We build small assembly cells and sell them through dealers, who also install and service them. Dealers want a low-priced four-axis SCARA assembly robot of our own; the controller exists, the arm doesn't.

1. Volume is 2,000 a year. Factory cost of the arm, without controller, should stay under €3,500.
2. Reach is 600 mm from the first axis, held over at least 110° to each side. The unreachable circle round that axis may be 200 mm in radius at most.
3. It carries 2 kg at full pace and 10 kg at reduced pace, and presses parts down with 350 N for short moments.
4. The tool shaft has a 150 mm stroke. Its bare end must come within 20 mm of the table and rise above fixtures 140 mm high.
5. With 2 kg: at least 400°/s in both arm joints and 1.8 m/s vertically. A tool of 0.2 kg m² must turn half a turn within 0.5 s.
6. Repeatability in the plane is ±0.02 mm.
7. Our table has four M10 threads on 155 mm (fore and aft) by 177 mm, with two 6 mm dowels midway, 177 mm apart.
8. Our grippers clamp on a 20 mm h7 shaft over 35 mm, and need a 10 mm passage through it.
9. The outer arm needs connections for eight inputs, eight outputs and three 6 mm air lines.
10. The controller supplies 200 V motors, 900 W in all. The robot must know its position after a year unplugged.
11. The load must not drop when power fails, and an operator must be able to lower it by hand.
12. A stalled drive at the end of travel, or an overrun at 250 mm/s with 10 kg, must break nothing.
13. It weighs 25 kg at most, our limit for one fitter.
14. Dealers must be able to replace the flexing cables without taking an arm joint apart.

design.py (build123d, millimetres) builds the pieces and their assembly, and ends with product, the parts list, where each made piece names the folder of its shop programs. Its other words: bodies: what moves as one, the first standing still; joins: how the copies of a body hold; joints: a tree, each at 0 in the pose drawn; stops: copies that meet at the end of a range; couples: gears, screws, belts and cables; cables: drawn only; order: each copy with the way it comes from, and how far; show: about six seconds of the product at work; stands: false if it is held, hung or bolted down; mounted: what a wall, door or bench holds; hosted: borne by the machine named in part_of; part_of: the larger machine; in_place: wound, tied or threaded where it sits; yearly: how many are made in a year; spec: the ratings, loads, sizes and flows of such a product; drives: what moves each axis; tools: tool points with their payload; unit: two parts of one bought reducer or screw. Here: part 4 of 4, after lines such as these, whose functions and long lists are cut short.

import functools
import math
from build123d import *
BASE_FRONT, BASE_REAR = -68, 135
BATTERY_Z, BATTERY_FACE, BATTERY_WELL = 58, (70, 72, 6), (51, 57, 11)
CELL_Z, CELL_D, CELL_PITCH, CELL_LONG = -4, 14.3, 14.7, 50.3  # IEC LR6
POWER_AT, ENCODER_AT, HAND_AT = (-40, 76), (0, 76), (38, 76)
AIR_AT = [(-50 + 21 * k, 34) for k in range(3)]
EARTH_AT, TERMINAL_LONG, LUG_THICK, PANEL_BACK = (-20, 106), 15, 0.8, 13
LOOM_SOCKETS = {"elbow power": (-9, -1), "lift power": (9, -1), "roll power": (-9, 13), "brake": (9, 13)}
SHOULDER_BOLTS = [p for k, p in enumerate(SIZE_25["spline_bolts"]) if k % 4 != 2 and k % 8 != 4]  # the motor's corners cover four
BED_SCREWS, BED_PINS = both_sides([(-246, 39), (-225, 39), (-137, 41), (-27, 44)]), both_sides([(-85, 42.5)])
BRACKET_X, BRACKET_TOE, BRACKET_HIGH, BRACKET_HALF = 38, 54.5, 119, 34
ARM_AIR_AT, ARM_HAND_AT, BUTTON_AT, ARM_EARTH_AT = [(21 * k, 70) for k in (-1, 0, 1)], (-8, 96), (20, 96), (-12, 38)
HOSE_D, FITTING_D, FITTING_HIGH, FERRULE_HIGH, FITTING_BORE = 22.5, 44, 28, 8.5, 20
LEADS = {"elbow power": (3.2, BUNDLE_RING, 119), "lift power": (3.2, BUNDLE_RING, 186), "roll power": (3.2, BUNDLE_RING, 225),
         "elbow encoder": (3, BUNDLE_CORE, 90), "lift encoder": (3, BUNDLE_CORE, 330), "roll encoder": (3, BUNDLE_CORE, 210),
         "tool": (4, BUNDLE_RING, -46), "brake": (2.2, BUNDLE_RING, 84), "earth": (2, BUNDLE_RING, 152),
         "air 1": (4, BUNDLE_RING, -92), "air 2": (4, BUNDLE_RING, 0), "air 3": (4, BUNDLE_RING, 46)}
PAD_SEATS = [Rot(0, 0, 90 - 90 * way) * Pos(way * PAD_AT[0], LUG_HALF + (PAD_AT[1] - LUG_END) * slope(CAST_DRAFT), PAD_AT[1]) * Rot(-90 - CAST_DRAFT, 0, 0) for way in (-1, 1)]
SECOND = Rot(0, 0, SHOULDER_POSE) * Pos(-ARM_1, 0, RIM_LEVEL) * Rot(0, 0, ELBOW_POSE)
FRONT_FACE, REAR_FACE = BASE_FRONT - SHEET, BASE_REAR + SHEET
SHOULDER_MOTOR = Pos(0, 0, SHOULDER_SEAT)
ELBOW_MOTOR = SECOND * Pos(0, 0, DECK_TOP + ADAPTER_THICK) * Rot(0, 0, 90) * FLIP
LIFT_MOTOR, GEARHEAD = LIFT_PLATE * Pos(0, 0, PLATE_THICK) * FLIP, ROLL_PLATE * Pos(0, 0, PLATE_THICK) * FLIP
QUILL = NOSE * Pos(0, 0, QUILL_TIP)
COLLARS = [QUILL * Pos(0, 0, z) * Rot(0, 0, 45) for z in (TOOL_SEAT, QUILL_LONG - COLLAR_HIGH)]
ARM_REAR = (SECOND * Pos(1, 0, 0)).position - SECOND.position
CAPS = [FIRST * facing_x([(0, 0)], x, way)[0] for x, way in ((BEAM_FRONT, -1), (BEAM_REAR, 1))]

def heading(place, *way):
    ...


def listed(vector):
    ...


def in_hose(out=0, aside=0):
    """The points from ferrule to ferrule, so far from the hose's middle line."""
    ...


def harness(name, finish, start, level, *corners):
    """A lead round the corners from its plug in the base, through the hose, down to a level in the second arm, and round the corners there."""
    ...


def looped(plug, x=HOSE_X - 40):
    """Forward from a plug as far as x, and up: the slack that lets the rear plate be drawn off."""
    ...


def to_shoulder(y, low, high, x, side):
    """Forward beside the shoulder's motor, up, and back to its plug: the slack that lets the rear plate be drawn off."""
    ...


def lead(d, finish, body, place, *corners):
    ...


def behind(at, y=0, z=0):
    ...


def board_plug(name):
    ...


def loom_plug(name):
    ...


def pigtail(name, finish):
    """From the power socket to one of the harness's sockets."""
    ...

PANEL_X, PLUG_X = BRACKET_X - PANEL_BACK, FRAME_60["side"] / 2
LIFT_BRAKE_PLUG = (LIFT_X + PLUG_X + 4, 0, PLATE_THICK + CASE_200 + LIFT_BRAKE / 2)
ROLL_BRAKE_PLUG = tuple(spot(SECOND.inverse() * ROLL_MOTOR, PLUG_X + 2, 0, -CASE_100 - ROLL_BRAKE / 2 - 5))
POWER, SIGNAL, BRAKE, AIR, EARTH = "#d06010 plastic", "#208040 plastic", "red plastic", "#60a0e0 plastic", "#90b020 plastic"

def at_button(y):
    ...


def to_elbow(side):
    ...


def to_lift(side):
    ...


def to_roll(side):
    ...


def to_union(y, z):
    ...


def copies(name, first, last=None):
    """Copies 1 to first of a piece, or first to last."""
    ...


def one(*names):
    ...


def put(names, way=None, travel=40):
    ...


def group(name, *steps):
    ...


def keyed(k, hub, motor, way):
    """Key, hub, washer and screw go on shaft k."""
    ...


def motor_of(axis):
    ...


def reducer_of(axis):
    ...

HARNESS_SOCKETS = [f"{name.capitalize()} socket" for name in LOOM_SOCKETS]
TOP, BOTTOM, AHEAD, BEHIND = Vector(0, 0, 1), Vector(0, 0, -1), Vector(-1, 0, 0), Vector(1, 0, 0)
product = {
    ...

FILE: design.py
    # The controller (200 to 240 V, 1.4 kVA) stands apart. It holds the mains fuses and the four amplifiers, and its two-channel stop circuit cuts them and the brakes' supply.
    # Motor rails, 200 V three-phase from the amplifiers, by the power socket: shoulder 2.6 A (7.8 peak), elbow and lift 1.6 A (4.8), roll 1.1 A (3.3).
    # The shoulder's lead is 4 x 0.5 mm2 and the others 4 x 0.34, one core earth.
    # Brake rail, 24 V 0.65 A, by the power socket: the controller's brake output runs to the lift and roll brakes, and the button puts a steady 24 V on both by hand; 3 x 0.2 mm2.
    # Encoder rail, 5 V 0.4 A from the controller, by the encoder socket and the trunk to the encoder board's fuse, and from there with a data pair to each encoder; 6 x 0.14 mm2.
    # Backup rail, 4.5 V 0.2 mA from the three cells, through the board's second fuse and a diode to the four encoders.
    # Tool rail, 24 V 1 A with 8 inputs and 8 outputs, from the base's signal socket to the one on the second arm; 18 x 0.08 mm2. Three air lines run beside it.
    # Earth runs from the power socket to the rear plate's stud, and from there to the bracket's stud.
    # The harness is made on a bench with its hose and fittings, its leads drawn through the grips before they get their plugs, and is changed as one.
    # Its plugs are staggered, to pass the M25 holes one by one.
    "cables": [
        {"d": HOSE_D, "finish": "#16181f plastic", "through": in_hose()},
        harness("elbow power", POWER, loom_plug("elbow power"), *to_elbow(1)),
        harness("lift power", POWER, loom_plug("lift power"), *to_lift(1)),
        harness("roll power", POWER, loom_plug("roll power"), *to_roll(-1)),
        harness("elbow encoder", SIGNAL, looped(board_plug("elbow")), *to_elbow(-1)),
        harness("lift encoder", SIGNAL, looped(board_plug("lift"), 76), *to_lift(-1)),
        harness("roll encoder", SIGNAL, looped(board_plug("roll"), 76), *to_roll(1)),
        harness("tool", "grey plastic", looped(behind(HAND_AT), 62), ARM_HAND_AT[1], (PANEL_X, *ARM_HAND_AT)),
        harness("brake", BRAKE, loom_plug("brake"), BUTTON_AT[1], *at_button(-2.5)[::-1]),
        harness("earth", EARTH, [(BASE_REAR - 2.8, EARTH_AT[0] + TERMINAL_LONG, EARTH_AT[1]), (BASE_REAR - 2.8, 56, EARTH_AT[1]), (56, 56, EARTH_AT[1]), (56, 8, EARTH_AT[1])],
                68, (-BRACKET_X - 2.7, ARM_EARTH_AT[0], 68), (-BRACKET_X - 2.7, ARM_EARTH_AT[0], ARM_EARTH_AT[1] + TERMINAL_LONG)),
        *[harness(f"air {k + 1}", AIR, looped(behind(at), 50), *to_union(*to)) for k, (at, to) in enumerate(zip(AIR_AT, ARM_AIR_AT))],
        lead(LEADS["brake"][0], BRAKE, "second arm", SECOND, *at_button(0), (-18, 16, 67), (-44, 16, 67), (-62, 35, 62), (-112, 35, 66), (-138, *LIFT_BRAKE_PLUG[1:]), LIFT_BRAKE_PLUG),
        lead(LEADS["brake"][0], BRAKE, "second arm", SECOND, *at_button(2.5), (-30, 18, 100), (-45, 18, 100), (*ROLL_BRAKE_PLUG[:2], 106), ROLL_BRAKE_PLUG),
        *[pigtail(name, BRAKE if name == "brake" else POWER) for name in LOOM_SOCKETS],
        lead(4.5, POWER, "base", Location(), behind(POWER_AT, 0, -8), (112, POWER_AT[0], POWER_AT[1] - 8), (100, POWER_AT[0], 44), (66, -56, 44), *to_shoulder(-56, 44, 74, 44.5, -1)),
        lead(3, SIGNAL, "base", Location(), board_plug("shoulder"), *to_shoulder(*board_plug("shoulder")[1:], 62, 42, 1)),
        lead(6, SIGNAL, "base", Location(), behind(ENCODER_AT), (98, *ENCODER_AT), (98, *board_plug("trunk")[1:]), board_plug("trunk")),
        lead(3, "red plastic", "base", Location(), (FRONT_FACE + BATTERY_WELL[2], CELL_PITCH, 30), (-47, CELL_PITCH, 30), (-47, CELL_PITCH, 100), (-47, board_plug("cells")[1], 100),
             (-47, *board_plug("cells")[1:]), board_plug("cells")),
        lead(2.5, EARTH, "base", Location(), behind(POWER_AT, 0, 9), (112, POWER_AT[0], POWER_AT[1] + 9), (112, POWER_AT[0] - 14, EARTH_AT[1]),
             (BASE_REAR - 2, POWER_AT[0] - 4, EARTH_AT[1]), (BASE_REAR - 2, EARTH_AT[0] - TERMINAL_LONG, EARTH_AT[1])),
    ],
    # Every screw in a shaft, pulley, collar, clamp hub, reducer or stop goes in with thread locker; the shaft screws are tightened to 1.5 N m.
    "order": [
        put("Base"), put("Shoulder pin", TOP), put("Stop block", TOP), put(copies("Block screw", 4), TOP),
        group("shoulder drive", put("Shoulder adapter"), put("Shaft seal-1", TOP, 20), put("Shoulder input O-ring", TOP, 15), put(motor_of("Shoulder"), BOTTOM),
              put(copies("Motor screw", 4), BOTTOM, 110), *keyed(1, "Shoulder wave generator", SHOULDER_MOTOR, TOP)),
        # The shoulder is closed and greased on a bench, with the first arm on its back, and goes into the base as one.
        group("first arm", put("First arm"), put("Ring pin-1", BOTTOM, 15), put("Ring pin-2", TOP, 15), put("Shoulder output O-ring", BOTTOM, 15), put(reducer_of("Shoulder"), BOTTOM),
              put(copies("Shoulder ring screw", 12), BOTTOM), put("@shoulder drive", BOTTOM, 50), put(copies("Holding screw", 2), BOTTOM, 130),
              *[put([f"Buffer-{k}", f"Buffer core-{k}"], BOTTOM) for k in (1, 2)], put(copies("Buffer screw", 2), BOTTOM),
              put("End cap-1", heading(CAPS[0], 0, 0, 1), 15), put(copies("Cap screw", 4), heading(CAPS[0], 0, 0, 1), 20),
              put("End cap-2", heading(CAPS[1], 0, 0, 1), 15), put(copies("Cap screw", 5, 8), heading(CAPS[1], 0, 0, 1), 20)),
        put("@first arm", TOP, 150),
        put(copies("Shoulder spline screw", len(SHOULDER_BOLTS)), BOTTOM, 170),
        put("Elbow output O-ring", TOP, 15), put(reducer_of("Elbow"), TOP), put(copies("Elbow ring screw", 12), TOP),
        put(copies("Stop sleeve", 2), TOP), put(copies("Stop screw", 2), TOP), put(copies("Tie screw", 2), TOP),
        *[group(f"jack {k}", put(f"Tension screw-{k}"), put(f"Tension nut-{k}", -ARM_REAR, 20)) for k in (1, 2)],
        group("roll drive", put("Motor plate-2"), put("@jack 2", ARM_REAR, 90), put(one("Gearhead case", "Gearhead output", "Gearhead input"), TOP, 70),
              put(copies("Flange screw", 5, 8), TOP, 60), put([*motor_of("Roll"), "Roll brake-1"], TOP), put(copies("Roll motor screw", 4), TOP, 90),
              put("Input screw", heading(GEARHEAD, 0, 1, 0), 45), *keyed(4, "Roll motor pulley", GEARHEAD, BOTTOM)),
        group("lift drive", put("Motor plate-1"), put("@jack 1", ARM_REAR, 90), put([*motor_of("Lift"), "Lift brake-1"], TOP, 60), put(copies("Flange screw", 4), TOP, 130),
              *keyed(3, "Lift motor pulley", LIFT_MOTOR, BOTTOM)),
        # Each belt is a closed loop, hung on its motor's pulley under the bed plate
        group("bed", put("Bed plate"), put(copies("Tension block", 2), TOP), put(copies("Tension block screw", 4), TOP), put("@roll drive", TOP, 80), put("@lift drive", TOP, 80),
              put(copies("Plate washer", 8), TOP, 130), put(copies("Plate screw", 8), TOP, 140), *[{"put": one(f"{axis} belt"), "in_place": "threaded"} for axis in ("Roll", "Lift")]),
        group("lift nut", put("Nut carrier"), put(one("Nut bearing-2", "Screw nut"), TOP), put(copies("Bearing screw", 7, 12), TOP), put("Lift bumper", TOP, 15),
              put("Lift nut pulley", BOTTOM), put(copies("Pulley screw", 7, 12), BOTTOM)),
        # The second arm is built on a bench. The nuts come on sleeves that keep their balls in, and the quill pushes these out from below.
        # The screws of the carrier and of its bearing stay slack until the quill has been run through its stroke, which brings the two nuts into line.
        # The jack screws then set each span, by its note at the bed plate's window, to 280 N (roll) and 70 N (lift), over half the peak pulls of 471 and 121 N, and the plates are locked.
        # The top collar slides down the quill to let the circlip into its groove, and is drawn up over it and clamped.
        group("second arm", put("Second arm"), put([*copies("Carrier pin", 2), *copies("Bed pin", 2)], TOP), put("Elbow pin", TOP, 60),
              *[put(f"Stop pad-{k + 1}", heading(SECOND * at, 0, 0, 1), 10) for k, at in enumerate(PAD_SEATS)], put("Nose plate", BOTTOM), put(copies("Nose screw", 3), BOTTOM),
              put(one("Nut bearing-1", "Spline nut"), TOP, 130), put(copies("Bearing screw", 6), TOP, 90), put("Roll nut pulley", TOP, 70), put(copies("Pulley screw", 6), TOP, 70),
              put("@bed", TOP, 80), put(copies("Bed screw", len(BED_SCREWS)), TOP, 140), put("@lift nut", TOP, 60), put(copies("Carrier screw", 4), TOP, 50), put("Quill", BOTTOM, 300),
              put("Top collar", TOP, 20), {"put": one("Quill circlip"), "in_place": "opened"}, put("Stop collar", BOTTOM, 60),
              put(copies("Collar screw", 2), heading(COLLARS[0], 0, 1, 0), 30)),
        put("@second arm", TOP, 60),
        put(copies("Elbow spline screw", 16), TOP, 60),
        group("elbow drive", put("Elbow adapter"), put("Shaft seal-2", BOTTOM, 25), put("Elbow input O-ring", BOTTOM, 15), put(motor_of("Elbow"), TOP),
              put(copies("Motor screw", 5, 8), TOP, 90), *keyed(2, "Elbow wave generator", ELBOW_MOTOR, BOTTOM)),
        put("@elbow drive", TOP, 80),
        put(copies("Adapter screw", 4), TOP, 110),
        group("tool panel", put("Tool panel"), put(copies("Deck nut", 2) + copies("Shelf nut", 2), BOTTOM, 10), put(copies("Bezel nut", 2), -ARM_REAR, 10),
              put([*one("Signal socket-2", "Brake button"), *copies("Air union", 4, 6)], ARM_REAR, 30),
              put([*one("Signal socket nut-2", "Brake button nut"), *copies("Air union nut", 4, 6)], -ARM_REAR, 30)),
        put("@tool panel", TOP, 130),
        group("bracket", put("Harness bracket"), put("Earth stud-2", ARM_REAR, 15), *[put(f"Earth {part}-2", -ARM_REAR, 15) for part in ("lug", "washer", "nut")],
              {"put": ["Window edging-1"], "in_place": "threaded"},  # a strip that is pushed on along the window's edge
              put(one("Hose fitting-2", "Hose ferrule-2", "Lead grip-2"), TOP), put("Hose locknut", BOTTOM, 12)),
        put("@bracket", TOP, 130),
        put(copies("Bracket screw", 4), TOP, 150), put(copies("Shelf screw", 2), TOP),
        # The cover goes on over the hose's free end, which is then screwed into the base; with the bezel out, it slides back along the hose for work on the belts.
        put("Cover", TOP, 190), put(copies("Cover screw", 6), TOP), put("Window bezel", ARM_REAR, 30), put(copies("Bezel screw", 2), ARM_REAR),
        put(one("Hose fitting", "Hose ferrule", "Lead grip"), TOP),
        group("front panel", put("Front plate"), put(copies("Battery nut", 2), BEHIND, 10), put("Battery box", AHEAD, 20),
              put(copies("Battery screw", 2), AHEAD, 20), put(copies("Cell", 3), AHEAD, 25), put("Battery lid", AHEAD, 20)),
        put("@front panel", AHEAD), put(copies("End screw", 6), AHEAD),
        # Every lead reaches its socket with the rear panel 70 out, where it is plugged in.
        group("plug plate", put("Plug plate"), put(one(*HARNESS_SOCKETS), BEHIND, 20), put(copies("Spacer", 2), BEHIND, 15), put(copies("Spacer screw", 3, 4), AHEAD, 20)),
        group("rear panel", put("Rear plate"), put([*copies("Standoff", 4), "Earth stud-1"], BEHIND, 15),
              *[put(f"Earth {part}", AHEAD, 15) for part in ("lug-1", "lug-3", "washer-1", "nut-1")],
              put([*one("Power socket", "Encoder socket", "Signal socket"), *copies("Air union", 3)], BEHIND, 20),
              put([*one("Power socket nut", "Encoder socket nut", "Signal socket nut"), *copies("Air union nut", 3)], AHEAD, 20),
              put("Encoder board", AHEAD, 20), put(copies("Board screw", 4), AHEAD, 20), put("@plug plate", AHEAD, 20), put(copies("Spacer screw", 2), BEHIND, 20)),
        put("@rear panel", BEHIND, 70), put(copies("End screw", 7, 12), BEHIND), put("Plug guard", BEHIND, 20), put(copies("Guard screw", 2), BEHIND),
        put("Side plate-1", Vector(0, -1, 0)), put(copies("Side screw", 6), Vector(0, -1, 0)),
        put("Side plate-2", Vector(0, 1, 0)), put(copies("Side screw", 7, 12), Vector(0, 1, 0)),
        put(copies("Floor bolt", 4), TOP),
    ],
    "show": [
        {"move": {"lift": -120}, "seconds": 0.6}, {"move": {"lift": 15}, "seconds": 0.5},
        {"move": {"shoulder": 75, "elbow": -130, "roll": 180}, "seconds": 1.5},
        {"move": {"lift": -125}, "seconds": 0.6}, {"move": {"roll": -200}, "seconds": 0.7}, {"move": {"lift": 15}, "seconds": 0.5},
        {"move": {"shoulder": 0, "elbow": 0, "roll": 0, "lift": 0}, "seconds": 1.5},
    ],
    "stands": False,
    "mounted": ["Base-1"],
    "part_of": "assembly cell",  # whose table takes the floor bolts
    # The loads are the payload's weight, and the thrust of a press fit.
    "spec": {"grams": 23000, "volts": 200, "watts": 900,
             "loads": [{"on": "Quill-1", "newtons": newtons, "way": [0, 0, way], "at": listed(QUILL.position)} for newtons, way in ((100, -1), (350, 1))]},
}
